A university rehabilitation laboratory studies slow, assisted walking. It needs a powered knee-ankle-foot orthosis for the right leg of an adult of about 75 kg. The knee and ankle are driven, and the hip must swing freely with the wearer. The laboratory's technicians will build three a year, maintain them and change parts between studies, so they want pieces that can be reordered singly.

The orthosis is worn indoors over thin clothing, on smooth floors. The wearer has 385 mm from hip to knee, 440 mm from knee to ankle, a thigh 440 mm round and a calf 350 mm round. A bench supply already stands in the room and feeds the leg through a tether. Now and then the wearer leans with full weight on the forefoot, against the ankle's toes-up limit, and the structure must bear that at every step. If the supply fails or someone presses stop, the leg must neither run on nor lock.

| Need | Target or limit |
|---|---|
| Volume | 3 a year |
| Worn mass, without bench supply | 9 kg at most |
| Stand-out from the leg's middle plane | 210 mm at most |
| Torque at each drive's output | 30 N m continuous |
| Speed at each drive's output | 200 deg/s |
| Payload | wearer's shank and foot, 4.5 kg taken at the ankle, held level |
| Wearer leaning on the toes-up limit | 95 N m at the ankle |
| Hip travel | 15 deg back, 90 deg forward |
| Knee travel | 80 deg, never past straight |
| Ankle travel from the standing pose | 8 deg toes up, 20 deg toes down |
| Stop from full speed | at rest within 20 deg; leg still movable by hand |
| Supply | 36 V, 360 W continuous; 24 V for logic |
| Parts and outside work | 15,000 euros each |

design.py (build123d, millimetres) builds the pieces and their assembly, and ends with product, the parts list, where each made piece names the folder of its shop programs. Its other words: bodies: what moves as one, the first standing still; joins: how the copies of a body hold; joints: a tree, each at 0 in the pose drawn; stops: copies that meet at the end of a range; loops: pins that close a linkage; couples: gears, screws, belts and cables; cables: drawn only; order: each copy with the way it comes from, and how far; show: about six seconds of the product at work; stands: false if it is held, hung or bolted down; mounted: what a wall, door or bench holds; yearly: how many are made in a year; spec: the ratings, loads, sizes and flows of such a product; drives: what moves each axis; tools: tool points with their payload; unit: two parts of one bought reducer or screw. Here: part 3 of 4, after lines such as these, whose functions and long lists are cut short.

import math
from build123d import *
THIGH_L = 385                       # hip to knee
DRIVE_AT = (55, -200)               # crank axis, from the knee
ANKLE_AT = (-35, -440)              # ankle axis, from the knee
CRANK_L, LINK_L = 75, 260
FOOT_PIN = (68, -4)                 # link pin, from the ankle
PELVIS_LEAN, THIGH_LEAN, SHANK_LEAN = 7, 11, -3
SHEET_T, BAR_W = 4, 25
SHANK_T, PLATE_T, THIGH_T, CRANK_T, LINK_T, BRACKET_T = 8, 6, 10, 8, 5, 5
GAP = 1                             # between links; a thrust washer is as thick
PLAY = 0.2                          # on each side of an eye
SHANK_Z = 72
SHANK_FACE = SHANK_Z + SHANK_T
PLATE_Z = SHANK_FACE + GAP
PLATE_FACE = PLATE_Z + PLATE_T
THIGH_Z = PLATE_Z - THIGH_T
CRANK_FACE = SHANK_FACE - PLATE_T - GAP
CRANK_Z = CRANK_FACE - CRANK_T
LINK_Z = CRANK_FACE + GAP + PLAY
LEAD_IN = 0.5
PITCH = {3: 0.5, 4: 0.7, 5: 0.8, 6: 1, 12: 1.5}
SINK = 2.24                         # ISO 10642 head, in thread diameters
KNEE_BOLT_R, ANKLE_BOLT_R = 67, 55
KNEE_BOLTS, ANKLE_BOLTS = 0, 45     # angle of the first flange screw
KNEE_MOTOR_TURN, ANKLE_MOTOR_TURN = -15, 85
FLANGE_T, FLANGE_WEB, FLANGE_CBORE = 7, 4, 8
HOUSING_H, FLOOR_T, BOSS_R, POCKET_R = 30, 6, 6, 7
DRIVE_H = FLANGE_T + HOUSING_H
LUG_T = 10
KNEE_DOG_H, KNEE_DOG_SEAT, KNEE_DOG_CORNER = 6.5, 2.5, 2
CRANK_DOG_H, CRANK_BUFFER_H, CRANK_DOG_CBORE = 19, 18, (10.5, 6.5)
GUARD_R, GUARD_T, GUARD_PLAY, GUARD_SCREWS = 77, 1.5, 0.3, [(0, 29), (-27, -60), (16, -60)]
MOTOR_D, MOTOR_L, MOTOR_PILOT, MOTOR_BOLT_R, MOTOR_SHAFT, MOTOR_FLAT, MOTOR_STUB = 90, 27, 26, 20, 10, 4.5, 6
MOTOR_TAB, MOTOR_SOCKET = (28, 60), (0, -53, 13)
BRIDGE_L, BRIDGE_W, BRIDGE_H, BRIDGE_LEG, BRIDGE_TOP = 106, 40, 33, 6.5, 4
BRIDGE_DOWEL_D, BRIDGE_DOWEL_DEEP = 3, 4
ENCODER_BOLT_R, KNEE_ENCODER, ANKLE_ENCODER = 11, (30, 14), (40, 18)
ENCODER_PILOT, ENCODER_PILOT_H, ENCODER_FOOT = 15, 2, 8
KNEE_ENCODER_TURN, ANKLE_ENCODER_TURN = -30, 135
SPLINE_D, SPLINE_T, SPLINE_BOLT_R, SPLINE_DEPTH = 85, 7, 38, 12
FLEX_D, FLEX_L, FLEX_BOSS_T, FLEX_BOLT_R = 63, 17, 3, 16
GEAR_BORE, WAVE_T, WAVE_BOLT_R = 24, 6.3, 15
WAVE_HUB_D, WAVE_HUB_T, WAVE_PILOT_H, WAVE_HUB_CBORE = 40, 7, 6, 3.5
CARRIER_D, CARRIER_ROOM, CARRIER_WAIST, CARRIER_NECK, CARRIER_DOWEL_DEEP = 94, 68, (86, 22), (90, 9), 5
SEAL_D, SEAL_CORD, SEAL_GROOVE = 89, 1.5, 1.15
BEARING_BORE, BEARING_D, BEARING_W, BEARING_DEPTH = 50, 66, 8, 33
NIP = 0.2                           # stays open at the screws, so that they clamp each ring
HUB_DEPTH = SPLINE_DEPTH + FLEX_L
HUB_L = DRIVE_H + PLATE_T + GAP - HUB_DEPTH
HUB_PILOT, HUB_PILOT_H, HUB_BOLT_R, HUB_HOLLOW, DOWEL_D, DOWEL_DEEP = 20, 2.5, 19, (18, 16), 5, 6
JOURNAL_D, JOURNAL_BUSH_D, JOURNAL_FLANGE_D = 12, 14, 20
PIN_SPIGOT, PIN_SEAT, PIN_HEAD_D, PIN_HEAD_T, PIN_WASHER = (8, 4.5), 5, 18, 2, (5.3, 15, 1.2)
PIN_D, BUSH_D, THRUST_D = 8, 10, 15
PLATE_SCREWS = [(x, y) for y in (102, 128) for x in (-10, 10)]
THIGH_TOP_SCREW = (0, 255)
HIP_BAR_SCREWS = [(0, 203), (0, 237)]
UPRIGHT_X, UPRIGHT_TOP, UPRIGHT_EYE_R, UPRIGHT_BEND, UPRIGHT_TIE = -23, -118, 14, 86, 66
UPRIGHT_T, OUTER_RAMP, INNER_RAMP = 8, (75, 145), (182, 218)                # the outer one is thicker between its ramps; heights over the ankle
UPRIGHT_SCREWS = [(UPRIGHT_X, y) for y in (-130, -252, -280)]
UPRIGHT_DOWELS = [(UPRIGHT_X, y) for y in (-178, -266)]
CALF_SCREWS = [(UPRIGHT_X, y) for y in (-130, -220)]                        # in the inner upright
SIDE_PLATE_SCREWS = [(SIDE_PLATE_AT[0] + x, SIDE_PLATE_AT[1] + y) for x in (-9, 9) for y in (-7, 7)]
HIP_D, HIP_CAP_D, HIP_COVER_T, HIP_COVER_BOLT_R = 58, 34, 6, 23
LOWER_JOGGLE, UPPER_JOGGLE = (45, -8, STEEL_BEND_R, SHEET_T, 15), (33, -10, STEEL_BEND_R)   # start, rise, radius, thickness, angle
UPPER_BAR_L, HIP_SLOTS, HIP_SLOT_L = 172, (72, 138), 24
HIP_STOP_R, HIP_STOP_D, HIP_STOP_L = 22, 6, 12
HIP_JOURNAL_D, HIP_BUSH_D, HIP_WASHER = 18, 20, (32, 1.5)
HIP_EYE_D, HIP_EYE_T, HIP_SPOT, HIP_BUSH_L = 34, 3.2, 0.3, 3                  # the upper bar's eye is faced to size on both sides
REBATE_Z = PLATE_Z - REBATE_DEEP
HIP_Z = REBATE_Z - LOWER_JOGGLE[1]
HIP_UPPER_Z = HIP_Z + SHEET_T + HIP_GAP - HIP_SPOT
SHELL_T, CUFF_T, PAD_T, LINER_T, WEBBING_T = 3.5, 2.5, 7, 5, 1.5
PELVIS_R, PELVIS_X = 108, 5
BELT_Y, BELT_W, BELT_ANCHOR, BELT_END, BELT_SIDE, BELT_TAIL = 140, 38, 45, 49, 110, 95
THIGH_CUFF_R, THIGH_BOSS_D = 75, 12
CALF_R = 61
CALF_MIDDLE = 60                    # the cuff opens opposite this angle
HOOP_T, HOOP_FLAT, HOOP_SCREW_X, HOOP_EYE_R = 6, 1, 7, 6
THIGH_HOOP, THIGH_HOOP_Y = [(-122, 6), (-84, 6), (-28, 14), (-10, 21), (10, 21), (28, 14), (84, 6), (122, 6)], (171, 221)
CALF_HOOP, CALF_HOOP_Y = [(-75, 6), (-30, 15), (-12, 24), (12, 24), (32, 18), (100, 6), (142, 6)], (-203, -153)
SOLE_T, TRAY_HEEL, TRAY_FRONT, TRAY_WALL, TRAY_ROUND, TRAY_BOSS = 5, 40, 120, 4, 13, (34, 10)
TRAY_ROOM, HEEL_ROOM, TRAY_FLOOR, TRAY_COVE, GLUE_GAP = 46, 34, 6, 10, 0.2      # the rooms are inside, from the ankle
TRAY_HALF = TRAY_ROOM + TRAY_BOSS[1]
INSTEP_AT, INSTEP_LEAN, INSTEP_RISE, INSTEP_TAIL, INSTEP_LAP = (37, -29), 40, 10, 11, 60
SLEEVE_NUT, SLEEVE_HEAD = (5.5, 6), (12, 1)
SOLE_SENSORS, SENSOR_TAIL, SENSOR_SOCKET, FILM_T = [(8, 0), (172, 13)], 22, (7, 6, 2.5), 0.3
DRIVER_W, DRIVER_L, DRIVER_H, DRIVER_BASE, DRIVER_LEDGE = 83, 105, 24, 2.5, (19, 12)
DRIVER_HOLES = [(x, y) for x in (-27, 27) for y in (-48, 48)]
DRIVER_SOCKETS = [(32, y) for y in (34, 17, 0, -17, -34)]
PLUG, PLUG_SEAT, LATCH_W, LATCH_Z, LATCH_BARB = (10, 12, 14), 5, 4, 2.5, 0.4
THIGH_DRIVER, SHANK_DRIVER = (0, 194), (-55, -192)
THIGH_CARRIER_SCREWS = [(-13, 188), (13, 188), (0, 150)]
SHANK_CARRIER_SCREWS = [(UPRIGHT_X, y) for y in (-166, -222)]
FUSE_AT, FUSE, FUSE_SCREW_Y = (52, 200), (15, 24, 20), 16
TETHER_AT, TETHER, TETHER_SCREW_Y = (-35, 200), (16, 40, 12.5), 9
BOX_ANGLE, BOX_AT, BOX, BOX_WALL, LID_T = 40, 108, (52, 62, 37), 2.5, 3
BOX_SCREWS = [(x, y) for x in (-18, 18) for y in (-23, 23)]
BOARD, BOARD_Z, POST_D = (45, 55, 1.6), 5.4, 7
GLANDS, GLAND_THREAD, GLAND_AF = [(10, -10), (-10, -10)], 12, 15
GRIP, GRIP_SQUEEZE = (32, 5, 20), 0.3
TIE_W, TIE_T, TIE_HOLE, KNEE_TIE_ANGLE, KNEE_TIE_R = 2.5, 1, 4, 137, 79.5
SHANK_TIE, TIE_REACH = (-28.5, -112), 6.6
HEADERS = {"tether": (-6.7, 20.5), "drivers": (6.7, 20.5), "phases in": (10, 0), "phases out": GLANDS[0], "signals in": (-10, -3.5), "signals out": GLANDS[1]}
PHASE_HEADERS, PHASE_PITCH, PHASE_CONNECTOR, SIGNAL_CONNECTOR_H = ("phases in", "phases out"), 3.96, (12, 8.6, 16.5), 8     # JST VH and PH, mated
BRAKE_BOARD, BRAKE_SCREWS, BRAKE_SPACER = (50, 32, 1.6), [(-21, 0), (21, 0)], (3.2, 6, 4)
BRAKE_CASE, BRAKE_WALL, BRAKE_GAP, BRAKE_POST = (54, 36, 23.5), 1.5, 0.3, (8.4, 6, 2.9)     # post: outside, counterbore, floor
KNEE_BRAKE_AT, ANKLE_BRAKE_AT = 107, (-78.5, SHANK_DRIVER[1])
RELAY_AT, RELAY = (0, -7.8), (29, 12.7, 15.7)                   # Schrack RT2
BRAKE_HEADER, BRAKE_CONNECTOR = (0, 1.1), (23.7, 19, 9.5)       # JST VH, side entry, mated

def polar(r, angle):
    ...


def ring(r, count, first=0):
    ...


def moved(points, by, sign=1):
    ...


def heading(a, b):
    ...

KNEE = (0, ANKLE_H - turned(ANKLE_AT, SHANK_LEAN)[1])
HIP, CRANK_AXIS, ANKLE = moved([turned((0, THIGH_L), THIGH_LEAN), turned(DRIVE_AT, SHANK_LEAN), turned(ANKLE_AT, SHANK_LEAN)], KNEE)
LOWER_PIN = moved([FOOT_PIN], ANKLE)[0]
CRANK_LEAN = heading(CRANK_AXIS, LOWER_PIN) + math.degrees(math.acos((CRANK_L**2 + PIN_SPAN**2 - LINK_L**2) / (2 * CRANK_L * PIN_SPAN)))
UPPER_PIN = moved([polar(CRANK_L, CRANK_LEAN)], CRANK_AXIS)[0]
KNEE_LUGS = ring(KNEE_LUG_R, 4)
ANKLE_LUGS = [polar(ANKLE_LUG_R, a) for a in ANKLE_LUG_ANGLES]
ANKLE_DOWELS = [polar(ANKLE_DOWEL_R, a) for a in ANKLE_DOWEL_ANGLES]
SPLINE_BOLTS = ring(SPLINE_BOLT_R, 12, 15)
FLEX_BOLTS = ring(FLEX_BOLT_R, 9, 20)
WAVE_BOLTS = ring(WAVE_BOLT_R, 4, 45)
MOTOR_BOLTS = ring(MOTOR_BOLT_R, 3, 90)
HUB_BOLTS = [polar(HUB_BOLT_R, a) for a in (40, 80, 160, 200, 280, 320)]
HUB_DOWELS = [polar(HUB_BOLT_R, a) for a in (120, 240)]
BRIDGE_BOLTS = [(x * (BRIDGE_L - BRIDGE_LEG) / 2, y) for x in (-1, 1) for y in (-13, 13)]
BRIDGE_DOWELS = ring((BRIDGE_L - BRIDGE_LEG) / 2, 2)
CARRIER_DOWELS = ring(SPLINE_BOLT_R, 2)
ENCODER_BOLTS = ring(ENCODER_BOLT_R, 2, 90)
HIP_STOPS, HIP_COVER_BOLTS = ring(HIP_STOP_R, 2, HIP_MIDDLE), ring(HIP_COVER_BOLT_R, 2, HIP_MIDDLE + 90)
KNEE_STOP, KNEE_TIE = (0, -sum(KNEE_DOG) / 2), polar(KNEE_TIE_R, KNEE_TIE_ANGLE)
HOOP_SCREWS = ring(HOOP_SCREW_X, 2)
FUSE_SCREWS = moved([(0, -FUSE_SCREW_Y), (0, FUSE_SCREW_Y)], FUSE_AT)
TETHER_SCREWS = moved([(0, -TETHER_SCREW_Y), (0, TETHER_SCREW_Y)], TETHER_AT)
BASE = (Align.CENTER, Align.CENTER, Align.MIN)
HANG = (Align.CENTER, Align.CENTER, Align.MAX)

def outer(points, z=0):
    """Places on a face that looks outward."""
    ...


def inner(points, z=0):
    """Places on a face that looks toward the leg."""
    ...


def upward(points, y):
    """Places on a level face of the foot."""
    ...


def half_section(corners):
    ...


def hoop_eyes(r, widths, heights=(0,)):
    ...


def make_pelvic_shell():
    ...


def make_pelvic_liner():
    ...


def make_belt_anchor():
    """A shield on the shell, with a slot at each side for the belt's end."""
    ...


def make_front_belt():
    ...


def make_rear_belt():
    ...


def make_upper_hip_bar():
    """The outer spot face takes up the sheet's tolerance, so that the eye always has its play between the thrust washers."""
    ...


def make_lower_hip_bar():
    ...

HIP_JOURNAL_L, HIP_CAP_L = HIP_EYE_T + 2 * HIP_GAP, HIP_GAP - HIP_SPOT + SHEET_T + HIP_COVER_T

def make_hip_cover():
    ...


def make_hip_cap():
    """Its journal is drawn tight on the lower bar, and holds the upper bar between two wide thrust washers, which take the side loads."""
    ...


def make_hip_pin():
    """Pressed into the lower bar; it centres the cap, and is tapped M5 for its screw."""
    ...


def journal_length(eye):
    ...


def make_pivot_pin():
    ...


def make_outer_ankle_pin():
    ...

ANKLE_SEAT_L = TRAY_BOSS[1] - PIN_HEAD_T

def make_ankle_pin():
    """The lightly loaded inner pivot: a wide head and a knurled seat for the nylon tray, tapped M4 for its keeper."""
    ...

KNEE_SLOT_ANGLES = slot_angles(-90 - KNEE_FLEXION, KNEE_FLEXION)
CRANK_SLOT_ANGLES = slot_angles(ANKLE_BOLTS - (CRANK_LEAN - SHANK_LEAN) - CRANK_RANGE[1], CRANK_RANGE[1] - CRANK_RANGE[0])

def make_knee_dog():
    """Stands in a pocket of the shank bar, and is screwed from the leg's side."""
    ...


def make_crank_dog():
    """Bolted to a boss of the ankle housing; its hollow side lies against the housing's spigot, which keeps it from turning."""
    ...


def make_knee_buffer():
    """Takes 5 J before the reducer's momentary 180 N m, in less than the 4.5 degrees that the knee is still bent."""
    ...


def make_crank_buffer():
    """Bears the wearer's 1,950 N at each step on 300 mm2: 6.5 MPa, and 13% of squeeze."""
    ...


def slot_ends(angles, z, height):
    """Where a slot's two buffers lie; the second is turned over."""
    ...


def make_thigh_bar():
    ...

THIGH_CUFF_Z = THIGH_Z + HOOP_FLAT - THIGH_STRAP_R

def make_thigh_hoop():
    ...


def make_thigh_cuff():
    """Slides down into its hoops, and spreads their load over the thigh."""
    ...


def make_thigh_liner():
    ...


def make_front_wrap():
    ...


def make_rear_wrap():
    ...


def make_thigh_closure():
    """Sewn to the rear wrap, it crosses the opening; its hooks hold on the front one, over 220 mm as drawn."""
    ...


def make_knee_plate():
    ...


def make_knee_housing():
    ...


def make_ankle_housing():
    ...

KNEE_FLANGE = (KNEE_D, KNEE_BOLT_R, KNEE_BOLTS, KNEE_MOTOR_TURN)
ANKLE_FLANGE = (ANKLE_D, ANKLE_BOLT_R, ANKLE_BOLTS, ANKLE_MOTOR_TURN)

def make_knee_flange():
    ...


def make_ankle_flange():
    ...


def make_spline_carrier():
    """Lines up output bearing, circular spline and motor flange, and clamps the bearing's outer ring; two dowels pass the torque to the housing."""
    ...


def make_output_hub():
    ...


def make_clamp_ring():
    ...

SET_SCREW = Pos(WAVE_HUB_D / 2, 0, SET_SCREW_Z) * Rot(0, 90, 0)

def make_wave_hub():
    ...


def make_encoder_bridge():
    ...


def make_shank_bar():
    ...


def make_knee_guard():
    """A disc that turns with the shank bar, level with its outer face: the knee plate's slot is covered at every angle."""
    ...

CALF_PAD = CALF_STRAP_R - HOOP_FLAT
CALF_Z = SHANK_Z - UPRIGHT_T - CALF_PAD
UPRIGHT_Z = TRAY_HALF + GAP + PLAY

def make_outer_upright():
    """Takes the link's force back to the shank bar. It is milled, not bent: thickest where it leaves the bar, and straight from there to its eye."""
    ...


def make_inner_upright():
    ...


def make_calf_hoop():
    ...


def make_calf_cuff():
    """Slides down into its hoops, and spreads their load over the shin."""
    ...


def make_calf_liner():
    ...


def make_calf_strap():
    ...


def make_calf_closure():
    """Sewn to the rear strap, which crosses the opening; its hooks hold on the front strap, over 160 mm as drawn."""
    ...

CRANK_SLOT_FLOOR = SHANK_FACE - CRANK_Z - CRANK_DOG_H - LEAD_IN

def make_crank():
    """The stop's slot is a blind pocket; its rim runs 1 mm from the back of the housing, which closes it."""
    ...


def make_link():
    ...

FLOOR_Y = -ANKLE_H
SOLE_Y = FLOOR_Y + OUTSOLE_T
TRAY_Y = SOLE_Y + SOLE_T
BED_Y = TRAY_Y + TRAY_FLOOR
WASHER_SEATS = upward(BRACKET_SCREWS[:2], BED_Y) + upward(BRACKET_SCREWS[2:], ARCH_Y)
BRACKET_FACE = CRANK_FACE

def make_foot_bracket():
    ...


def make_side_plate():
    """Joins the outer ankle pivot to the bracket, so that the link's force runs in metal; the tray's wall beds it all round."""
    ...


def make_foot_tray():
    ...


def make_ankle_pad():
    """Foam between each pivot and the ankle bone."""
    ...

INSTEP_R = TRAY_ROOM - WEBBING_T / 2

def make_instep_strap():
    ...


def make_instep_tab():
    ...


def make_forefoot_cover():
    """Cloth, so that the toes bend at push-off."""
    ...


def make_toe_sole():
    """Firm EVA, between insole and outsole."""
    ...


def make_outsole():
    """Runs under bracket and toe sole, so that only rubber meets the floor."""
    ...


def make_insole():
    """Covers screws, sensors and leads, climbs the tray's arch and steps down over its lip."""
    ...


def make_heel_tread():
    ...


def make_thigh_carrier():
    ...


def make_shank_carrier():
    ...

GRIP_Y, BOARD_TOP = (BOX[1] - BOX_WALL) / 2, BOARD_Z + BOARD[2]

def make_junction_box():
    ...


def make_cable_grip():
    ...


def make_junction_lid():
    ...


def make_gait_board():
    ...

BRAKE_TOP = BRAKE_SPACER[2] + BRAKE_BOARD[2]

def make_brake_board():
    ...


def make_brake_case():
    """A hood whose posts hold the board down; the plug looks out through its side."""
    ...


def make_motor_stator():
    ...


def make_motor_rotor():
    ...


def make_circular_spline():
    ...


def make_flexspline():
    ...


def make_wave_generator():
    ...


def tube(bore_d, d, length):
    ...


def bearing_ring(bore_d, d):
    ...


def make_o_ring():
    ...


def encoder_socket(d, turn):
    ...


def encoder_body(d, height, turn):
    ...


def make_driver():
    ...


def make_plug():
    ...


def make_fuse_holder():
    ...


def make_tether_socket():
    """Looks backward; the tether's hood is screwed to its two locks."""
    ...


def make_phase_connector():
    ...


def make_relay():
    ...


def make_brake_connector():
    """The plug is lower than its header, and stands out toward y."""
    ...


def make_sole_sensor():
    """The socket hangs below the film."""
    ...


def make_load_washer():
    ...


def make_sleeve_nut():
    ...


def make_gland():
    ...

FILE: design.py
def make_gland_nut():
    with BuildPart() as nut:
        with BuildSketch():
            RegularPolygon(GLAND_AF / 2, 6, major_radius=False)
            Circle(GLAND_THREAD / 2, mode=Mode.SUBTRACT)
        extrude(amount=-3)
    return nut.part


def cable_tie(reach, height):
    """Runs down a hole at x = 0, round an edge at x = reach, and back over the cables."""
    with BuildPart() as tie:
        with BuildSketch(Plane.XZ):
            with Locations((TIE_T / 2 + (reach - TIE_T / 2) / 2, height / 2)):
                RectangleRounded(reach + 1.5 * TIE_T, height + 2 * TIE_T, TIE_T)
                Rectangle(reach - TIE_T / 2, height, mode=Mode.SUBTRACT)
        extrude(amount=TIE_W / 2, both=True)
        with Locations((reach / 2, 0, height)):
            Box(4, 4.5, 3.5, align=BASE)
    return tie.part


def flanged_bush(bore_d, d, flange_d, eye):
    with BuildPart() as bush:
        revolve(half_section([(bore_d / 2, GAP), (bore_d / 2, -eye), (d / 2, -eye, 0.3), (d / 2, 0), (flange_d / 2, 0), (flange_d / 2, GAP)]), Axis.Z)
    return bush.part


def screw(size, length, head, top):
    """head: its half section from the shank outward and up; top: where the hexagon socket begins."""
    with BuildPart() as part:
        revolve(half_section([(0, -length), (size / 2, -length, size / 10), *head, (0, top)]), Axis.Z)
        with BuildSketch(Plane.XY.offset(top)):
            RegularPolygon(0.32 * size, 6, major_radius=False)
        extrude(amount=-0.4 * size, mode=Mode.SUBTRACT)
    return part.part


def cap_screw(size, length):
    r = {3: 5.5, 4: 7, 5: 8.5, 6: 10}[size] / 2
    return screw(size, length, [(size / 2, 0), (r, 0), (r, size, size / 10)], size)


def button_screw(size, length):
    return screw(size, length, [(size / 2, 0), (0.95 * size, 0), (0.95 * size, 0.08 * size), (0.86 * size, 0.22 * size), (0.66 * size, 0.42 * size), (0.4 * size, 0.55 * size)], 0.55 * size)


def sunk_screw(size, length):
    return screw(size, length, [(size / 2, (1 - SINK) * size / 2), (SINK * size / 2, 0)], 0)


def set_screw(size, length):
    return screw(size, length, [(size / 2, 0)], 0)


def dowel(d, length):
    with BuildPart() as pin:
        Cylinder(d / 2, length, align=BASE)
        chamfer(pin.edges().filter_by(GeomType.CIRCLE), LEAD_IN)
    return pin.part


def insert(size, length):
    with BuildPart() as part:
        Cylinder((size + 1) / 2, length, align=HANG)
        Hole(size / 2)
    return part.part


# ---- Where each link stands

def link_frame(at, lean):
    c, s = polar(1, lean)
    return Location(Plane((at[0], 0, at[1]), x_dir=(c, 0, s), z_dir=(0, -1, 0)))


PELVIS, THIGH, SHANK = link_frame(HIP, PELVIS_LEAN), link_frame(KNEE, THIGH_LEAN), link_frame(KNEE, SHANK_LEAN)
CRANK, LINK, FOOT = link_frame(CRANK_AXIS, CRANK_LEAN), link_frame(UPPER_PIN, heading(UPPER_PIN, LOWER_PIN)), link_frame(ANKLE, 0)
FLIP = Rot(180, 0, 0)

PELVIS_PAD = HIP_UPPER_Z + UPPER_JOGGLE[1]
WAIST = PELVIS * Pos(PELVIS_X, 0, PELVIS_PAD - PAD_T - PELVIS_R)
ANCHORS = [WAIST * Rot(0, a, 0) * Pos(0, BELT_Y, 0) for a in (-BELT_ANCHOR, BELT_ANCHOR)]
THIGH_CUFF = THIGH * Pos(0, 0, THIGH_CUFF_Z)
CALF = SHANK * Pos(UPRIGHT_X, 0, CALF_Z)
CALF_SEATS = inner(CALF_SCREWS, CALF_Z - CALF_PAD)
THIGH_HOOPS, CALF_HOOPS = [THIGH_CUFF * Pos(0, y) for y in THIGH_HOOP_Y], [CALF * Pos(0, y) for y in CALF_HOOP_Y]
CUFF_EYES = [THIGH_CUFF * place for place in hoop_eyes(THIGH_CUFF_R, THIGH_HOOP, THIGH_HOOP_Y)] + [CALF * place for place in hoop_eyes(CALF_R, CALF_HOOP, CALF_HOOP_Y)]

DRIVES = [THIGH * Pos(0, 0, PLATE_FACE + DRIVE_H), SHANK * Pos(*DRIVE_AT, SHANK_FACE + DRIVE_H)]    # knee, ankle
OUTPUTS = [SHANK * Pos(0, 0, PLATE_FACE + DRIVE_H), CRANK * Pos(0, 0, SHANK_FACE + DRIVE_H)]
MOTORS = [drive * Rot(0, 0, turn) for drive, turn in zip(DRIVES, (KNEE_MOTOR_TURN, ANKLE_MOTOR_TURN))]
ENCODERS = [motor * Pos(0, 0, BRIDGE_H) for motor in MOTORS]
WAVES = [motor * Pos(0, 0, -SPLINE_DEPTH) for motor in MOTORS]
HUB_END = -HUB_DEPTH - HUB_L
KNEE_TIE_PLACE = THIGH * Pos(*KNEE_TIE, PLATE_Z) * Rot(0, 0, KNEE_TIE_ANGLE)

ANKLE_TIE_PLACE = SHANK * Pos(UPRIGHT_X, ANKLE_AT[1] + UPRIGHT_TIE, UPRIGHT_Z + UPRIGHT_T) * Rot(0, 180, 0)
SHANK_TIE_PLACE = SHANK * Pos(*SHANK_TIE, SHANK_Z) * Rot(0, 0, 180)
STOP_PLACE = DRIVES[1] * Pos(0, 0, -DRIVE_H) * Rot(0, 0, ANKLE_BOLTS)
CARRIERS = [THIGH * Pos(*THIGH_DRIVER, PLATE_Z), SHANK * Pos(*SHANK_DRIVER, SHANK_FACE)]
DRIVERS = [carrier * Pos(0, 0, SHEET_T) for carrier in CARRIERS]
JUNCTION = THIGH * Rot(0, 0, BOX_ANGLE) * Pos(BOX_AT, 0, PLATE_FACE)
LID = JUNCTION * Pos(0, 0, BOX[2])
BRAKES = [place * Rot(0, 180, 0) for place in (THIGH * Rot(0, 0, BOX_ANGLE) * Pos(KNEE_BRAKE_AT, 0, PLATE_Z), SHANK * Pos(*ANKLE_BRAKE_AT, SHANK_FACE) * Rot(0, 0, -90))]
GLAND_PLACES = [LID * place for place in outer(GLANDS, LID_T)]
DRIVER_PLUGS = [driver * place for driver in DRIVERS for place in outer(DRIVER_SOCKETS, DRIVER_LEDGE[1] - PLUG_SEAT)]
MOTOR_PLUGS = [motor * Pos(*MOTOR_SOCKET) * Pos(0, 0, -PLUG_SEAT) * Rot(0, 0, -90) for motor in MOTORS]
ENCODER_PLUGS = [encoder * encoder_socket(size[0], turn) * Pos(0, 0, -PLUG_SEAT) * Rot(0, 0, 180)
                 for encoder, size, turn in zip(ENCODERS, (KNEE_ENCODER, ANKLE_ENCODER), (KNEE_ENCODER_TURN, ANKLE_ENCODER_TURN))]
SENSORS = [FOOT * place for at, y in zip(SOLE_SENSORS, (BED_Y, TRAY_Y)) for place in upward([at], y)]
INSOLE = FOOT * Location(Plane((0, BED_Y, 0), x_dir=(0, 0, 1), z_dir=(0, 1, 0)))
INSTEP = FOOT * Location(Plane((*INSTEP_AT, INSTEP_R - TRAY_ROOM), x_dir=(0, 0, 1), z_dir=(*polar(1, 90 - INSTEP_LEAN), 0))) * Pos(0, 0, INSTEP_RISE)

# Pivots, each on the face that its journal stands on: the hip; crank pin, foot pin and outer ankle; the inner ankle
HINGE = THIGH * Pos(0, THIGH_L, HIP_Z + SHEET_T)
PINS = [CRANK * Pos(CRANK_L, 0, CRANK_FACE), FOOT * Pos(*FOOT_PIN, BRACKET_FACE), FOOT * Pos(0, 0, TRAY_HALF)]
EYES = [LINK_T, LINK_T, UPRIGHT_T]
PIN_HEADS = [place * Pos(0, 0, journal_length(eye)) * FLIP for place, eye in zip(PINS, EYES)]
INNER_PIN = FOOT * FLIP * Pos(0, 0, TRAY_HALF)

if __name__ == "__main__":
    m3x6, m3x8, m3x10 = button_screw(3, 6), sunk_screw(3, 8), sunk_screw(3, 10)
    m4x8, m4x10, m4x16, m4x20, m5x10, m5x16 = sunk_screw(4, 8), sunk_screw(4, 10), sunk_screw(4, 16), sunk_screw(4, 20), sunk_screw(5, 10), sunk_screw(5, 16)
    m4x12, m4x14, m5x12 = sunk_screw(4, 12), sunk_screw(4, 14), sunk_screw(5, 12)
    m4_button, instep_screw, m5_button = button_screw(4, 10), button_screw(4, 12), button_screw(5, 10)
    spline_screw, flex_screw, wave_screw, m3x12 = cap_screw(3, 25), cap_screw(4, 10), cap_screw(3, 10), cap_screw(3, 12)
    flange_screw, lug_screw, box_screw, grub = cap_screw(4, 12), cap_screw(5, 16), cap_screw(3, 45), set_screw(3, 12)
    insert4, insert5 = insert(4, 6), insert(5, 7)
    hub_dowel, hip_stop = dowel(DOWEL_D, 2 * DOWEL_DEEP), dowel(HIP_STOP_D, HIP_STOP_L)
    carrier_dowel, bridge_dowel = dowel(DOWEL_D, 2 * CARRIER_DOWEL_DEEP), dowel(BRIDGE_DOWEL_D, 2 * BRIDGE_DOWEL_DEEP)
    pin, pin_thrust, hip_thrust = make_pivot_pin(), tube(JOURNAL_D + 0.1, PIN_HEAD_D, GAP), tube(HIP_JOURNAL_D + 0.1, *HIP_WASHER)
    link_bush, ankle_bush = (flanged_bush(JOURNAL_D, JOURNAL_BUSH_D, JOURNAL_FLANGE_D, eye) for eye in (LINK_T, UPRIGHT_T))
    load_washer, sleeve_nut, ankle_pad, phase_connector = make_load_washer(), make_sleeve_nut(), make_ankle_pad(), make_phase_connector()
    anchor, calf_strap, driver, plug, gland, sensor = make_belt_anchor(), make_calf_strap(), make_driver(), make_plug(), make_gland(), make_sole_sensor()
    stator, rotor, bridge, encoder_hub = make_motor_stator(), make_motor_rotor(), make_encoder_bridge(), tube(MOTOR_STUB, 12, 10)
    circular, flex, wave, wave_hub = make_circular_spline(), make_flexspline(), make_wave_generator(), make_wave_hub()
    carrier, hub, clamp, o_ring = make_spline_carrier(), make_output_hub(), make_clamp_ring(), make_o_ring()
    outer_race, inner_race, gland_nut = bearing_ring(58.1, BEARING_D), bearing_ring(BEARING_BORE, 57.9), make_gland_nut()
    thigh_hoop, calf_hoop, front_wrap, rear_wrap, closure = make_thigh_hoop(), make_calf_hoop(), make_front_wrap(), make_rear_wrap(), make_thigh_closure()
    knee_buffer, crank_buffer = make_knee_buffer(), make_crank_buffer()
    brake_board, brake_case, brake_connector, relay, spacer = make_brake_board(), make_brake_case(), make_brake_connector(), make_relay(), tube(*BRAKE_SPACER)

    assembly = Compound(children=[
        WAIST * make_pelvic_shell(),  # Pelvic shell-1
        WAIST * make_pelvic_liner(),  # Pelvic liner-1
        *[place * anchor for place in ANCHORS],  # Belt anchor
        *[place * Pos(0, 0, PELVIS_R + PAD_T) * insert4 for place in ANCHORS],  # Anchor insert
        *[place * Pos(0, 0, PELVIS_R + PAD_T + 3) * m4x8 for place in ANCHORS],  # Anchor screw
        WAIST * Pos(0, BELT_Y, 0) * make_front_belt(),  # Front belt-1
        WAIST * Pos(0, BELT_Y, 0) * Rot(0, 0, 180) * make_rear_belt(),  # Rear belt-1
        *[PELVIS * Pos(0, y, PELVIS_PAD) * insert5 for y in HIP_SLOTS],  # Pelvic insert
        *[PELVIS * Pos(0, y, PELVIS_PAD + SHEET_T) * m5_button for y in HIP_SLOTS],  # Pelvic screw
        PELVIS * Pos(0, 0, HIP_UPPER_Z) * make_upper_hip_bar(),  # Upper hip bar-1
        *[PELVIS * place * hip_stop for place in outer(HIP_STOPS, HIP_Z)],  # Hip stop pin
        PELVIS * Pos(0, 0, HIP_UPPER_Z + SHEET_T) * make_hip_cover(),  # Hip cover-1
        *[PELVIS * place * m3x10 for place in outer(HIP_COVER_BOLTS, HIP_UPPER_Z + SHEET_T + HIP_COVER_T)],  # Hip cover screw
        PELVIS * Pos(0, 0, HIP_UPPER_Z + HIP_SPOT + (HIP_EYE_T - HIP_BUSH_L) / 2) * tube(HIP_JOURNAL_D, HIP_BUSH_D, HIP_BUSH_L),  # Hip bush-1
        *[HINGE * Pos(0, 0, z) * hip_thrust for z in (0, HIP_JOURNAL_L - HIP_WASHER[1])],  # Hip thrust washer
        HINGE * make_hip_cap(),  # Hip cap-1
        HINGE * Pos(0, 0, HIP_CAP_L) * m5x16,  # Hip cap screw-1
        HINGE * Pos(0, 0, -SHEET_T) * make_hip_pin(),  # Hip pin-1
        THIGH * Pos(0, THIGH_L, HIP_Z) * Rot(0, 0, 180) * make_lower_hip_bar(),  # Lower hip bar-1
        *[THIGH * place * m4x10 for place in outer(HIP_BAR_SCREWS, REBATE_Z + SHEET_T)],  # Hip bar screw

        *[place * pin for place in PIN_HEADS[:2]],  # Pivot pin
        PIN_HEADS[2] * make_outer_ankle_pin(),  # Outer ankle pin-1
        *[place * pin_thrust for place in PIN_HEADS],  # Pin thrust washer
        *[place * Pos(0, 0, GAP + PLAY) * FLIP * link_bush for place in PINS[:2]],  # Link bush
        PINS[2] * Pos(0, 0, GAP + PLAY) * FLIP * ankle_bush,  # Ankle bush-1
        *[place * Pos(0, 0, -t) * FLIP * m5x16 for place, t in ((PINS[0], CRANK_T), (PINS[2], TRAY_BOSS[1]))],  # Pin screw
        PINS[1] * Pos(0, 0, -BRACKET_T) * FLIP * tube(*PIN_WASHER),  # Foot pin washer-1
        PINS[1] * Pos(0, 0, -BRACKET_T - PIN_WASHER[2]) * FLIP * button_screw(5, 12),  # Foot pin screw-1
        INNER_PIN * Pos(0, 0, -ANKLE_SEAT_L) * make_ankle_pin(),  # Ankle pin-1
        INNER_PIN * tube(PIN_D + 0.1, THRUST_D, GAP),  # Thrust washer-1
        INNER_PIN * Pos(0, 0, GAP + PLAY + SHEET_T) * flanged_bush(PIN_D, BUSH_D, THRUST_D, SHEET_T),  # Bush-1
        INNER_PIN * Pos(0, 0, journal_length(SHEET_T)) * tube(4.3, 12, 1),  # Keeper washer-1
        INNER_PIN * Pos(0, 0, journal_length(SHEET_T) + 1) * m4_button,  # Keeper screw-1

        THIGH * Pos(0, 0, THIGH_Z) * make_thigh_bar(),  # Thigh bar-1
        *[place * thigh_hoop for place in THIGH_HOOPS],  # Thigh hoop
        *[THIGH_HOOPS[0] * place * m4x12 for place in inner(HOOP_SCREWS, THIGH_CUFF_R + CUFF_T)],  # Lower hoop screw
        *[THIGH_HOOPS[1] * place * m4x16 for place in inner(HOOP_SCREWS, THIGH_CUFF_R + CUFF_T)],  # Upper hoop screw
        THIGH_CUFF * make_thigh_cuff(),  # Thigh cuff-1
        *[place * sleeve_nut for place in CUFF_EYES],  # Cuff nut
        *[place * Pos(0, 0, CUFF_T + HOOP_T) * m4x8 for place in CUFF_EYES],  # Cuff screw
        THIGH_CUFF * make_thigh_liner(),  # Thigh liner-1
        *[place * front_wrap for place in THIGH_HOOPS],  # Front wrap
        *[place * rear_wrap for place in THIGH_HOOPS],  # Rear wrap
        *[place * closure for place in THIGH_HOOPS],  # Thigh closure
        THIGH * Pos(*THIGH_TOP_SCREW, REBATE_Z) * insert4,  # Thigh insert-1
        THIGH * Pos(*THIGH_TOP_SCREW, REBATE_Z + SHEET_T) * m4_button,  # Cuff top screw-1
        THIGH * Pos(0, 0, PLATE_Z) * make_knee_plate(),  # Knee plate-1
        *[THIGH * place * m5x16 for place in inner(PLATE_SCREWS, THIGH_Z)],  # Knee plate screw
        *[THIGH * place * knee_buffer for place in slot_ends(KNEE_SLOT_ANGLES, PLATE_Z, PLATE_T)],  # Knee buffer
        KNEE_TIE_PLACE * cable_tie(TIE_REACH, PLATE_T + 9),  # Knee cable tie-1

        THIGH * Pos(0, 0, PLATE_FACE) * make_knee_housing(),  # Knee housing-1
        SHANK * Pos(*DRIVE_AT, SHANK_FACE) * make_ankle_housing(),  # Ankle housing-1
        DRIVES[0] * make_knee_flange(),  # Knee flange-1
        DRIVES[1] * make_ankle_flange(),  # Ankle flange-1
        *[drive * place * lug_screw for drive, lugs in zip(DRIVES, (KNEE_LUGS, ANKLE_LUGS)) for place in outer(lugs, LUG_T - DRIVE_H)],  # Lug screw
        *[drive * place * flange_screw for drive, (_, r, first, _) in zip(DRIVES, (KNEE_FLANGE, ANKLE_FLANGE)) for place in outer(ring(r, 4, first), -4)],  # Flange screw
        *[drive * Pos(0, 0, -BEARING_DEPTH - BEARING_W) * outer_race for drive in DRIVES],  # Bearing outer ring
        *[drive * Pos(0, 0, -BEARING_DEPTH - BEARING_W) * inner_race for drive in OUTPUTS],  # Bearing inner ring
        *[drive * carrier for drive in DRIVES],  # Spline carrier
        *[drive * place * carrier_dowel for drive in DRIVES for place in outer(CARRIER_DOWELS, FLOOR_T - DRIVE_H - CARRIER_DOWEL_DEEP)],  # Carrier dowel
        *[drive * Pos(0, 0, -FLANGE_WEB - SEAL_GROOVE / 2) * o_ring for drive in DRIVES],  # O-ring
        *[drive * Pos(0, 0, -SPLINE_DEPTH) * circular for drive in DRIVES],  # Circular spline
        *[drive * place * spline_screw for drive in DRIVES for place in outer(SPLINE_BOLTS, -SPLINE_DEPTH)],  # Spline screw
        *[drive * Pos(0, 0, -SPLINE_DEPTH) * flex for drive in OUTPUTS],  # Flexspline
        *[drive * place * flex_screw for drive in OUTPUTS for place in outer(FLEX_BOLTS, FLEX_BOSS_T - HUB_DEPTH)],  # Flexspline screw
        *[drive * Pos(0, 0, -HUB_DEPTH) * hub for drive in OUTPUTS],  # Output hub
        *[drive * Pos(0, 0, HUB_END) * clamp for drive in OUTPUTS],  # Clamp ring
        *[drive * place * hub_dowel for drive in OUTPUTS for place in inner(HUB_DOWELS, HUB_END + NIP + DOWEL_DEEP)],  # Hub dowel
        *[drive * place * m5x16 for drive in OUTPUTS for place in inner(HUB_BOLTS, HUB_END - SHANK_T)],  # Hub screw
        *[place * wave for place in WAVES],  # Wave generator
        *[place * wave_hub for place in WAVES],  # Wave hub
        *[at * place * wave_screw for at in WAVES for place in outer(WAVE_BOLTS, WAVE_HUB_T - WAVE_HUB_CBORE)],  # Wave screw
        *[place * SET_SCREW * Pos(0, 0, MOTOR_FLAT + 12 - WAVE_HUB_D / 2) * grub for place in WAVES],  # Set screw
        *[motor * stator for motor in MOTORS],  # Motor stator
        *[motor * rotor for motor in MOTORS],  # Motor rotor
        *[motor * place * m5x10 for motor in MOTORS for place in inner(MOTOR_BOLTS, -FLANGE_WEB)],  # Motor screw
        *[motor * bridge for motor in MOTORS],  # Encoder bridge
        *[motor * place * m3x12 for motor in MOTORS for place in inner(BRIDGE_BOLTS, -FLANGE_T)],  # Bridge screw
        *[motor * place * bridge_dowel for motor in MOTORS for place in outer(BRIDGE_DOWELS, -BRIDGE_DOWEL_DEEP)],  # Bridge dowel
        ENCODERS[0] * encoder_body(*KNEE_ENCODER, KNEE_ENCODER_TURN),  # Knee encoder-1
        ENCODERS[1] * encoder_body(*ANKLE_ENCODER, ANKLE_ENCODER_TURN),  # Ankle encoder-1
        ENCODERS[0] * Pos(0, 0, 0.5) * encoder_hub,  # Knee encoder hub-1
        ENCODERS[1] * Pos(0, 0, 0.5) * encoder_hub,  # Ankle encoder hub-1
        *[encoder * place * m3x12 for encoder in ENCODERS for place in outer(ENCODER_BOLTS, ENCODER_FOOT)],  # Encoder screw

        SHANK * Pos(0, 0, SHANK_Z) * make_shank_bar(),  # Shank bar-1
        SHANK * Pos(0, 0, SHANK_FACE - KNEE_DOG_SEAT) * Rot(0, 0, -90) * make_knee_dog(),  # Knee dog-1
        SHANK * Pos(*KNEE_STOP, SHANK_Z) * FLIP * m5x12,  # Knee dog screw-1
        SHANK * Pos(0, 0, SHANK_Z) * make_knee_guard(),  # Knee guard-1
        *[SHANK * place * m3x6 for place in inner(GUARD_SCREWS, SHANK_Z - GUARD_T)],  # Guard screw
        SHANK_TIE_PLACE * cable_tie(TIE_REACH, SHANK_T + 9),  # Shank cable tie-1
        *[SHANK * place * hub_dowel for place in outer(moved(ANKLE_DOWELS, DRIVE_AT), SHANK_FACE - DOWEL_DEEP)],  # Housing dowel
        SHANK * Pos(*ANKLE_AT, UPRIGHT_Z) * make_outer_upright(),  # Outer upright-1
        SHANK * Pos(*ANKLE_AT, -UPRIGHT_Z - SHEET_T) * make_inner_upright(),  # Inner upright-1
        *[SHANK * place * m5x16 for place in outer(UPRIGHT_SCREWS[:2], SHANK_FACE)],  # Upright screw
        SHANK * Pos(*UPRIGHT_SCREWS[2], SHANK_FACE) * m5x16,  # Lower upright screw-1
        *[SHANK * place * hub_dowel for place in outer(UPRIGHT_DOWELS, SHANK_Z - DOWEL_DEEP)],  # Upright dowel
        ANKLE_TIE_PLACE * cable_tie(BAR_W / 2, UPRIGHT_T + 2),  # Ankle cable tie-1
        *[place * calf_hoop for place in CALF_HOOPS],  # Calf hoop
        *[at * place * m4x20 for at in CALF_HOOPS for place in inner(HOOP_SCREWS, CALF_R + CUFF_T)],  # Outer calf screw
        CALF * make_calf_cuff(),  # Calf cuff-1
        CALF * Rot(0, CALF_MIDDLE, 0) * make_calf_liner(),  # Calf liner-1
        *[CALF * Rot(0, a, 0) * calf_strap for a in (0, 180)],  # Calf strap
        CALF * make_calf_closure(),  # Calf closure-1
        *[SHANK * place * insert4 for place in CALF_SEATS],  # Calf insert
        *[SHANK * place * Pos(0, 0, SHEET_T) * m4x10 for place in CALF_SEATS],  # Inner calf screw

        CRANK * Pos(0, 0, CRANK_Z) * make_crank(),  # Crank-1
        *[CRANK * place * crank_buffer for place in slot_ends(CRANK_SLOT_ANGLES, CRANK_Z + CRANK_SLOT_FLOOR, CRANK_BUFFER_H)],  # Crank buffer
        STOP_PLACE * make_crank_dog(),  # Crank dog-1
        STOP_PLACE * Pos(ANKLE_BOLT_R, 0, CRANK_DOG_CBORE[1] - CRANK_DOG_H) * FLIP * cap_screw(6, 25),  # Stop screw-1
        LINK * Pos(0, 0, LINK_Z) * make_link(),  # Link-1
        FOOT * make_foot_tray(),  # Foot tray-1
        FOOT * make_side_plate(),  # Side plate-1
        FOOT * make_foot_bracket(),  # Foot bracket-1
        *[FOOT * place * m5x16 for place in outer(SIDE_PLATE_SCREWS, BRACKET_FACE)],  # Side plate screw
        *[FOOT * place * load_washer for place in WASHER_SEATS],  # Load washer
        *[FOOT * place * m4x10 for place in WASHER_SEATS[:2]],  # Bracket screw
        *[FOOT * place * m4x14 for place in WASHER_SEATS[2:]],  # Front bracket screw
        FOOT * make_forefoot_cover(),  # Forefoot cover-1
        FOOT * upward([(0, 0)], SOLE_Y)[0] * make_toe_sole(),  # Toe sole-1
        FOOT * upward([(0, 0)], FLOOR_Y)[0] * make_outsole(),  # Outsole-1
        FOOT * upward([(0, 0)], FLOOR_Y)[0] * make_heel_tread(),  # Heel tread-1
        *[place * sensor for place in SENSORS],  # Sole sensor
        INSOLE * make_insole(),  # Insole-1
        *[FOOT * place * ankle_pad for place in inner([(0, 0)], TRAY_ROOM) + outer([(0, 0)], -TRAY_ROOM)],  # Ankle pad
        INSTEP * make_instep_strap(),  # Instep strap-1
        INSTEP * Rot(0, 0, 180) * make_instep_tab(),  # Instep tab-1
        *[FOOT * place * sleeve_nut for place in outer([INSTEP_AT], TRAY_ROOM - WEBBING_T) + inner([INSTEP_AT], WEBBING_T - TRAY_ROOM)],  # Sleeve nut
        *[FOOT * place * instep_screw for place in outer([INSTEP_AT], TRAY_HALF) + inner([INSTEP_AT], -TRAY_HALF)],  # Instep screw

        CARRIERS[0] * make_thigh_carrier(),  # Thigh carrier-1
        CARRIERS[1] * make_shank_carrier(),  # Shank carrier-1
        *[THIGH * place * m4x10 for place in outer(THIGH_CARRIER_SCREWS, PLATE_Z + SHEET_T)],  # Carrier screw
        *[SHANK * place * m4x10 for place in outer(SHANK_CARRIER_SCREWS, SHANK_FACE + SHEET_T)],  # Carrier screw
        *[place * driver for place in DRIVERS],  # Driver
        *[at * place * m3x6 for at in DRIVERS for place in outer(DRIVER_HOLES, DRIVER_BASE)],  # Driver screw
        *[place * plug for place in DRIVER_PLUGS],  # Driver plug
        *[place * plug for place in MOTOR_PLUGS],  # Motor plug
        ENCODER_PLUGS[0] * plug,  # Knee encoder plug-1
        ENCODER_PLUGS[1] * plug,  # Ankle encoder plug-1
        THIGH * Pos(*FUSE_AT, PLATE_Z + SHEET_T) * make_fuse_holder(),  # Fuse holder-1
        *[THIGH * place * m3x6 for place in outer(FUSE_SCREWS, PLATE_Z + SHEET_T + DRIVER_BASE)],  # Fuse screw
        THIGH * Pos(*TETHER_AT, PLATE_Z) * make_tether_socket(),  # Tether socket-1
        *[THIGH * place * m3x8 for place in outer(TETHER_SCREWS, PLATE_Z + SHEET_T)],  # Tether screw
        JUNCTION * make_junction_box(),  # Junction box-1
        JUNCTION * Pos(0, GRIP_Y + GRIP[1] / 2, 0) * Rot(90, 0, 0) * make_cable_grip(),  # Cable grip-1
        JUNCTION * Pos(0, 0, BOARD_Z) * make_gait_board(),  # Gait board-1
        *[JUNCTION * Pos(*HEADERS[name], BOARD_TOP) * phase_connector for name in PHASE_HEADERS],  # Phase connector
        LID * make_junction_lid(),  # Junction lid-1
        *[LID * place * box_screw for place in outer(BOX_SCREWS, LID_T)],  # Junction screw
        *[place * gland for place in GLAND_PLACES],  # Gland
        *[LID * place * gland_nut for place in outer(GLANDS)],  # Gland nut
        *[at * place * spacer for at in BRAKES for place in outer(BRAKE_SCREWS)],  # Brake spacer
        *[place * Pos(0, 0, BRAKE_SPACER[2]) * brake_board for place in BRAKES],  # Brake board
        *[place * Pos(*RELAY_AT, BRAKE_TOP) * relay for place in BRAKES],  # Brake relay
        *[place * Pos(*BRAKE_HEADER, BRAKE_TOP) * brake_connector for place in BRAKES],  # Brake connector
        *[place * brake_case for place in BRAKES],  # Brake case
        *[at * place * m3x12 for at in BRAKES for place in outer(BRAKE_SCREWS, BRAKE_TOP + BRAKE_POST[2])],  # Brake screw
    ])

# ---- The product

def made(name, material, finish):
    return name, {"folder": name.lower().replace(" ", "_"), "material": material, "finish": finish}


def bought(name, what, finish=None, **more):
    return name, {"bought": what, **({"finish": finish} if finish else {}), **more}


def tapped(size, points, start, end):
    return [{"male": False, "d": size, "pitch": PITCH[size], "from": [x, y, start], "to": [x, y, end]} for x, y in points]


def some(name, first, last=None):
    return [f"{name}-{k}" for k in range(first, (last or first) + 1)]


def one(*names, copy=1):
    return [f"{name}-{copy}" for name in names]


def share(name, each, drive):
    """The copies that belong to drive 1 (knee) or 2 (ankle)."""
    return some(name, each * (drive - 1) + 1, each * drive)


def point(frame, x=0, y=0, z=0):
    return [round(v, 2) for v in (frame * Pos(x, y, z)).position]


def way(frame, x=0, y=0, z=1):
    return [round(v, 5) for v in ((frame * Pos(x, y, z)).position - frame.position).normalized()]


OUT, IN, UP, DOWN = [0, -1, 0], [0, 1, 0], [0, 0, 1], [0, 0, -1]
SIDE = {1: "Knee", 2: "Ankle"}
ALLOY, SHEET, HARD_ALLOY, STEEL = "aluminium 6061-T6", "aluminium 5052-H32", "aluminium 7075-T6", "structural steel S355"
SATIN, DARK, TAN, PALE, WHITE, BLACK = "aluminium", "#45474b paint", "#d6bd98 paint", "#b9c0c8 plastic", "#e8e8e4 plastic", "#1c1d20 plastic"
MOTOR = "flat brushless motor 90 mm 36 V 90 W with Hall sensors"
REDUCER = "strain wave reducer set size 25, 80:1"
BEARING = "crossed roller bearing RA5008UU 50 x 66 x 8"
PLUG_NAME = "keyed latching plug 3 mm pitch 10 A"
ENCODER = {k: f"hollow-shaft multi-turn absolute encoder {size[0]} mm 5 V SSI with Wiegand turn counter" for k, size in ((1, KNEE_ENCODER), (2, ANKLE_ENCODER))}

PIECES = dict([
    made("Pelvic shell", "PA12", PALE), made("Thigh cuff", "PA12", PALE), made("Calf cuff", "PA12", WHITE),
    made("Pelvic liner", "foam", "light grey foam"), made("Thigh liner", "foam", "light grey foam"), made("Calf liner", "foam", "dark grey foam"),
    made("Belt anchor", "PA12", WHITE), made("Front belt", "fabric", "black fabric"), made("Rear belt", "fabric", "black fabric"),
    made("Front wrap", "fabric", "white fabric"), made("Rear wrap", "fabric", "white fabric"), made("Thigh closure", "fabric", "black fabric"), made("Calf strap", "fabric", "black fabric"),
    made("Calf closure", "fabric", "black fabric"), made("Instep strap", "fabric", "black fabric"), made("Instep tab", "fabric", "black fabric"),
    made("Upper hip bar", STEEL, DARK), made("Lower hip bar", STEEL, DARK), made("Hip cover", "acetal (POM)", BLACK), made("Hip cap", ALLOY, "dark grey anodised aluminium"),
    *[made(name, "stainless steel 303", "stainless steel") for name in ("Hip pin", "Pivot pin", "Outer ankle pin", "Ankle pin")], made("Crank dog", HARD_ALLOY, SATIN),
    made("Thigh bar", ALLOY, SATIN), made("Knee plate", ALLOY, SATIN), made("Shank bar", ALLOY, SATIN),
    made("Knee housing", ALLOY, SATIN), made("Ankle housing", ALLOY, SATIN), made("Knee flange", ALLOY, SATIN), made("Ankle flange", ALLOY, SATIN),

    made("Spline carrier", ALLOY, SATIN), made("Output hub", HARD_ALLOY, SATIN), made("Clamp ring", HARD_ALLOY, SATIN), made("Wave hub", HARD_ALLOY, SATIN), made("Encoder bridge", ALLOY, SATIN),
    made("Outer upright", ALLOY, TAN), made("Inner upright", ALLOY, TAN), made("Crank", ALLOY, SATIN), made("Link", ALLOY, SATIN), made("Foot bracket", STEEL, "zinc steel"),
    made("Foot tray", "PA12", "#d6bd98 plastic"), made("Forefoot cover", "fabric", "black fabric"), made("Heel tread", "rubber NR", "black rubber"), made("Toe sole", "foam", "black foam"),
    made("Side plate", HARD_ALLOY, SATIN), made("Outsole", "rubber NR", "black rubber"), made("Insole", "foam", "black foam"), made("Ankle pad", "foam", "black foam"),
    made("Thigh carrier", SHEET, SATIN), made("Shank carrier", SHEET, SATIN), made("Junction box", "PA12", WHITE), made("Junction lid", "PA12", WHITE), made("Gait board", "FR4", "green"),
    made("Cable grip", "rubber EPDM", "black rubber"), made("Thigh hoop", ALLOY, SATIN), made("Calf hoop", ALLOY, SATIN),
    made("Knee dog", HARD_ALLOY, SATIN), made("Knee buffer", "TPU", "black rubber"), made("Crank buffer", "TPU", "black rubber"), made("Knee guard", "PA12", PALE),
    made("Brake board", "FR4", "green"), made("Brake case", "PA12", BLACK),

    bought("Motor stator", MOTOR, "#1f5c3a plastic", material="steel", grams=340, threads=tapped(5, MOTOR_BOLTS, 0, 7)),
    bought("Motor rotor", MOTOR, "steel", material="steel", grams=260),
    bought("Circular spline", REDUCER, "steel", material="steel", grams=110),
    bought("Flexspline", REDUCER, "steel", material="steel", grams=45),
    bought("Wave generator", REDUCER, "steel", material="steel", grams=85, threads=tapped(3, WAVE_BOLTS, 0, -WAVE_T)),
    bought("Bearing outer ring", BEARING, "steel", material="steel", grams=43), bought("Bearing inner ring", BEARING, "steel", material="steel", grams=37),
    *[bought(f"{SIDE[k]} encoder", ENCODER[k], BLACK, material="PBT", grams=grams) for k, grams in ((1, 18), (2, 30))],
    *[bought(f"{SIDE[k]} encoder hub", ENCODER[k], "steel", material="steel", grams=5) for k in SIDE],
    bought("Driver", "positioning motor driver 50 V 5 A continuous 10 A peak with CAN", "#202124 paint", material="aluminium", grams=170),
    *[bought(name, PLUG_NAME, finish, material="PA66", grams=2) for name, finish in (("Driver plug", "#a9adb2 plastic"), ("Motor plug", WHITE), ("Knee encoder plug", BLACK), ("Ankle encoder plug", "#2b50b8 plastic"))],
    bought("Fuse holder", "blade fuse holder 58 V with 15 A fuse", "#3d4fa8 plastic", material="PA66", grams=12),
    bought("Tether socket", "D-sub 7W2 socket with screw locks, 2 x 30 A and 5 signal pins", BLACK, material="PA66", grams=12, threads=tapped(3, moved(TETHER_SCREWS, TETHER_AT, -1), 0, -5)),
    bought("Phase connector", "JST VH header B3P-VH-B with plug VHR-3N, 10 A", WHITE, material="PA66", grams=2),
    bought("Brake relay", "power relay RT424024, 24 V coil, 2 changeover contacts 8 A", "#d9722a plastic", material="PBT", grams=13),
    bought("Brake connector", "JST VH header B6PS-VH with plug VHR-6N, 10 A", WHITE, material="PA66", grams=4),
    bought("Brake spacer", "nylon spacer 3.2 x 6 x 4", WHITE, material="PA66", grams=0.1),
    bought("Sole sensor", "force-sensing film 18 mm with socket", BLACK, material="PET", grams=1),
    bought("Gland", "GLAND M12", "chrome"), bought("Gland nut", "gland locknut M12 x 1.5", "chrome", material="brass", grams=2, threads=tapped(GLAND_THREAD, [(0, 0)], 0, -3)),
    bought("O-ring", f"ORING {SEAL_D}x{SEAL_CORD}", "black rubber", material="rubber NBR"),
    bought("Bush", "flanged polymer plain bush 8 x 10 x 5", "#55575a plastic", material="acetal", grams=0.4),
    bought("Thrust washer", "polymer thrust washer 8 x 15 x 1", "#55575a plastic", material="acetal", grams=0.2),
    *[bought(name, f"glass-filled polymer {what}", "#55575a plastic", material="PA6-GF30", grams=grams) for name, what, grams in (
        ("Link bush", "flanged plain bush 12 x 14 x 6", 0.6), ("Ankle bush", "flanged plain bush 12 x 14 x 9", 0.8), ("Pin thrust washer", "thrust washer 12 x 18 x 1", 0.2),
        ("Hip bush", "plain bush 18 x 20 x 3", 0.3), ("Hip thrust washer", "thrust washer 18 x 32 x 1.5", 1.2))],
    *[bought(f"{side} cable tie", "cable tie 2.5 x 100", WHITE, material="PA66", grams=0.2) for side in ("Knee", "Shank", "Ankle")],
    *[bought(name, f"ISO 7093 {what}", "stainless steel", material="stainless steel", grams=grams) for name, what, grams in (
        ("Keeper washer", "M4 washer 4.3 x 12 x 1", 0.8), ("Foot pin washer", "M5 washer 5.3 x 15 x 1.2", 1.5))],
    bought("Load washer", "countersunk washer M4 16 x 3", SATIN, material="aluminium", grams=1.4),
    *[bought(name, "flat-head sleeve nut M4 5.5 x 6", "stainless steel", material="stainless steel", grams=1.3, threads=tapped(4, [(0, 0)], SLEEVE_NUT[1], -SLEEVE_HEAD[1])) for name in ("Sleeve nut", "Cuff nut")],
    *[bought(name, what, "blackened steel") for what, names in {
        "ISO4762 M3x10": ["Wave screw"], "ISO4762 M3x12": ["Bridge screw", "Encoder screw", "Brake screw"], "ISO4762 M3x25": ["Spline screw"], "ISO4762 M4x10": ["Flexspline screw"], "ISO4762 M4x12": ["Flange screw"],
        "ISO4762 M5x16": ["Lug screw"], "ISO4026 M3x12": ["Set screw"], "ISO10642 M3x8": ["Tether screw"], "ISO10642 M3x10": ["Hip cover screw"],
        "ISO10642 M4x8": ["Anchor screw", "Cuff screw"], "ISO10642 M4x10": ["Hip bar screw", "Bracket screw", "Carrier screw", "Inner calf screw"], "ISO10642 M4x14": ["Front bracket screw"],
        "ISO10642 M4x12": ["Lower hoop screw"], "ISO10642 M4x16": ["Upper hoop screw"], "ISO10642 M4x20": ["Outer calf screw"], "ISO10642 M5x10": ["Motor screw"], "ISO10642 M5x12": ["Knee dog screw"],
        "ISO10642 M5x16": ["Hub screw", "Knee plate screw", "Upright screw", "Pin screw"], "ISO7380 M5x12": ["Foot pin screw"], "ISO4762 M6x25": ["Stop screw"]}.items() for name in names],
    *[bought(name, "ISO10642 M5x16", "zinc steel") for name in ("Side plate screw", "Lower upright screw")],
    *[bought(name, what, "stainless steel") for what, names in {
        "ISO7380 M3x6": ["Driver screw", "Fuse screw", "Guard screw"], "ISO7380 M4x10": ["Keeper screw", "Cuff top screw"], "ISO7380 M4x12": ["Instep screw"], "ISO7380 M5x10": ["Pelvic screw"],
        "ISO10642 M5x16": ["Hip cap screw"], "ISO4762 M3x45": ["Junction screw"], "ISO2338 6x12": ["Hip stop pin"], "ISO2338 5x12": ["Hub dowel", "Housing dowel", "Upright dowel"],
        "ISO2338 5x10": ["Carrier dowel"], "ISO2338 3x8": ["Bridge dowel"]}.items() for name in names],
    *[bought(name, what) for what, names in {
        "INSERT M4x6": ["Anchor insert", "Thigh insert", "Calf insert"], "INSERT M5x7": ["Pelvic insert"]}.items() for name in names],
])


def fixed_part(k):
    return [*one(f"{SIDE[k]} housing", f"{SIDE[k]} flange", f"{SIDE[k]} encoder", f"{SIDE[k]} encoder plug"),
            *one("Bearing outer ring", "Spline carrier", "O-ring", "Circular spline", "Motor stator", "Encoder bridge", "Motor plug", "Driver", copy=k),
            *one("Brake board", "Brake relay", "Brake connector", "Brake case", copy=k), *share("Brake spacer", 2, k), *share("Brake screw", 2, k), *share("Cuff nut", 4, k), *share("Cuff screw", 4, k),
            *share("Flange screw", 4, k), *share("Spline screw", len(SPLINE_BOLTS), k), *share("Motor screw", 3, k), *share("Bridge screw", 4, k), *share("Encoder screw", 2, k),
            *share("Carrier dowel", 2, k), *share("Bridge dowel", 2, k), *share("Driver screw", 4, k), *share("Driver plug", 5, k)]


def fast_part(k):
    return [*one("Motor rotor", "Wave generator", "Wave hub", "Set screw", copy=k), f"{SIDE[k]} encoder hub-1", *share("Wave screw", 4, k)]


def slow_part(k):
    return [*one("Flexspline", "Output hub", "Bearing inner ring", "Clamp ring", copy=k), *share("Flexspline screw", len(FLEX_BOLTS), k), *share("Hub dowel", 2, k), *share("Hub screw", len(HUB_BOLTS), k)]


BODIES = {
    "pelvis": [*one("Pelvic shell", "Pelvic liner", "Front belt", "Rear belt", "Upper hip bar", "Hip cover", "Hip bush"),
               *[copy for name in ("Belt anchor", "Anchor insert", "Anchor screw", "Pelvic insert", "Pelvic screw", "Hip stop pin", "Hip cover screw") for copy in some(name, 1, 2)]],
    "thigh": [*fixed_part(1), *one("Lower hip bar", "Hip pin", "Hip cap", "Hip cap screw", "Thigh bar", "Thigh cuff", "Thigh liner", "Thigh insert", "Cuff top screw",
                                   "Knee plate", "Thigh carrier", "Fuse holder", "Tether socket", "Junction box", "Junction lid", "Gait board", "Cable grip", "Knee cable tie"),
              *[copy for name in ("Hip thrust washer", "Hip bar screw", "Thigh hoop", "Lower hoop screw", "Upper hoop screw", "Front wrap", "Rear wrap", "Thigh closure", "Knee buffer",
                                  "Fuse screw", "Tether screw", "Gland", "Gland nut", "Phase connector") for copy in some(name, 1, 2)],
              *some("Carrier screw", 1, 3), *some("Knee plate screw", 1, 4), *some("Lug screw", 1, 4), *some("Junction screw", 1, 4)],
    "knee rotor": fast_part(1),
    "shank": [*slow_part(1), *fixed_part(2), *one("Shank bar", "Knee dog", "Knee dog screw", "Knee guard", "Crank dog", "Stop screw", "Shank cable tie", "Ankle cable tie",
                                                  "Outer upright", "Lower upright screw", "Ankle bush", "Inner upright", "Bush", "Calf cuff", "Calf liner", "Calf closure", "Shank carrier"),
              *[copy for name in ("Housing dowel", "Upright dowel", "Upright screw", "Calf hoop", "Calf strap", "Calf insert", "Inner calf screw") for copy in some(name, 1, 2)],
              *some("Guard screw", 1, 3), *some("Outer calf screw", 1, 4), *some("Lug screw", 5, 6), *some("Carrier screw", 4, 5)],
    "ankle rotor": fast_part(2),
    "crank": [*slow_part(2), *one("Crank", "Pivot pin", "Pin thrust washer", "Pin screw"), *some("Crank buffer", 1, 2)],
    "link": ["Link-1", *some("Link bush", 1, 2)],
    "foot": [*one("Foot tray", "Side plate", "Foot bracket", "Forefoot cover", "Toe sole", "Outsole", "Heel tread", "Insole", "Instep strap", "Instep tab",
                  "Outer ankle pin", "Foot pin washer", "Foot pin screw", "Ankle pin", "Thrust washer", "Keeper washer", "Keeper screw"),
             *one("Pivot pin", "Pin screw", copy=2), *some("Pin thrust washer", 2, 3),
             *[copy for name in ("Sole sensor", "Ankle pad", "Sleeve nut", "Instep screw", "Bracket screw", "Front bracket screw") for copy in some(name, 1, 2)],
             *[copy for name in ("Load washer", "Side plate screw") for copy in some(name, 1, 4)]],
}


def joined(copies, to, how):
    return [[copy, to, how] for copy in copies]


JOINS = [
    # The inserts are knurled and set with heat
    *joined(some("Anchor insert", 1, 2) + some("Pelvic insert", 1, 2), "Pelvic shell-1", "press"), ["Thigh insert-1", "Thigh cuff-1", "press"],
    *joined(some("Calf insert", 1, 2), "Calf cuff-1", "press"),
    ["Pelvic liner-1", "Pelvic shell-1", "glue"], ["Rear belt-1", "Belt anchor-1", "glue"], ["Front belt-1", "Belt anchor-2", "glue"],
    # The front wraps and the rear calf strap are glued on one side of the cuff's opening only; the closures, the instep strap and the belts hold by hook and loop
    ["Thigh liner-1", "Thigh cuff-1", "glue"], ["Calf liner-1", "Calf cuff-1", "glue"], ["Calf closure-1", "Calf strap-2", "sew"],
    *[join for k in (1, 2) for join in (*joined(one("Front wrap", "Rear wrap", copy=k), f"Thigh hoop-{k}", "glue"), [f"Thigh closure-{k}", f"Rear wrap-{k}", "sew"],
                                        *joined(some("Calf strap", 1, 2), f"Calf hoop-{k}", "glue"))],
    *joined([*some("Hip stop pin", 1, 2), "Hip bush-1"], "Upper hip bar-1", "press"), ["Hip pin-1", "Lower hip bar-1", "press"],
    *joined(some("Link bush", 1, 2), "Link-1", "press"), ["Ankle bush-1", "Outer upright-1", "press"], ["Bush-1", "Inner upright-1", "press"], ["Ankle pin-1", "Foot tray-1", "press"],
    *joined(some("Upright dowel", 1, 2), "Shank bar-1", "press"), *joined(some("Housing dowel", 1, 2), "Ankle housing-1", "press"),
    *joined(some("Knee buffer", 1, 2), "Knee plate-1", "glue"), *joined(some("Crank buffer", 1, 2), "Crank-1", "glue"),
    *joined(one("Side plate", "Heel tread", "Toe sole", "Sole sensor", "Insole"), "Foot tray-1", "glue"), ["Ankle pad-1", "Side plate-1", "glue"], ["Ankle pad-2", "Ankle pin-1", "glue"],
    *joined(["Sole sensor-2", "Outsole-1"], "Toe sole-1", "glue"), ["Forefoot cover-1", "Toe sole-1", "sew"],
    ["Cable grip-1", "Junction box-1", "glue"], *joined(some("Phase connector", 1, 2), "Gait board-1", "solder"),
    ["Knee cable tie-1", "Knee plate-1", "tie"], ["Shank cable tie-1", "Shank bar-1", "tie"], ["Ankle cable tie-1", "Outer upright-1", "tie"],
    *[join for k in SIDE for join in (
        *joined(share("Hub dowel", 2, k), f"Output hub-{k}", "press"), *joined(share("Carrier dowel", 2, k), f"{SIDE[k]} housing-1", "press"),
        *joined(share("Bridge dowel", 2, k), f"Encoder bridge-{k}", "press"), *joined(one("Brake relay", "Brake connector", copy=k), f"Brake board-{k}", "solder"),
        # The encoder's hub is pushed on and held by a set screw of its own
        [f"{SIDE[k]} encoder hub-1", f"Motor rotor-{k}", "press"], *joined(share("Driver plug", 5, k), f"Driver-{k}", "snap"),
        [f"Motor plug-{k}", f"Motor stator-{k}", "snap"], [f"{SIDE[k]} encoder plug-1", f"{SIDE[k]} encoder-1", "snap"])],
]


def put(copies, direction=None, travel=40):
    copies = [copies] if isinstance(copies, str) else copies
    return {"put": copies, "from": direction, "travel": travel} if direction else {"put": copies}


def wound(copies):
    return {"put": copies, "in_place": "wound"}


def group(name, *steps):
    return {"group": name, "steps": list(steps)}
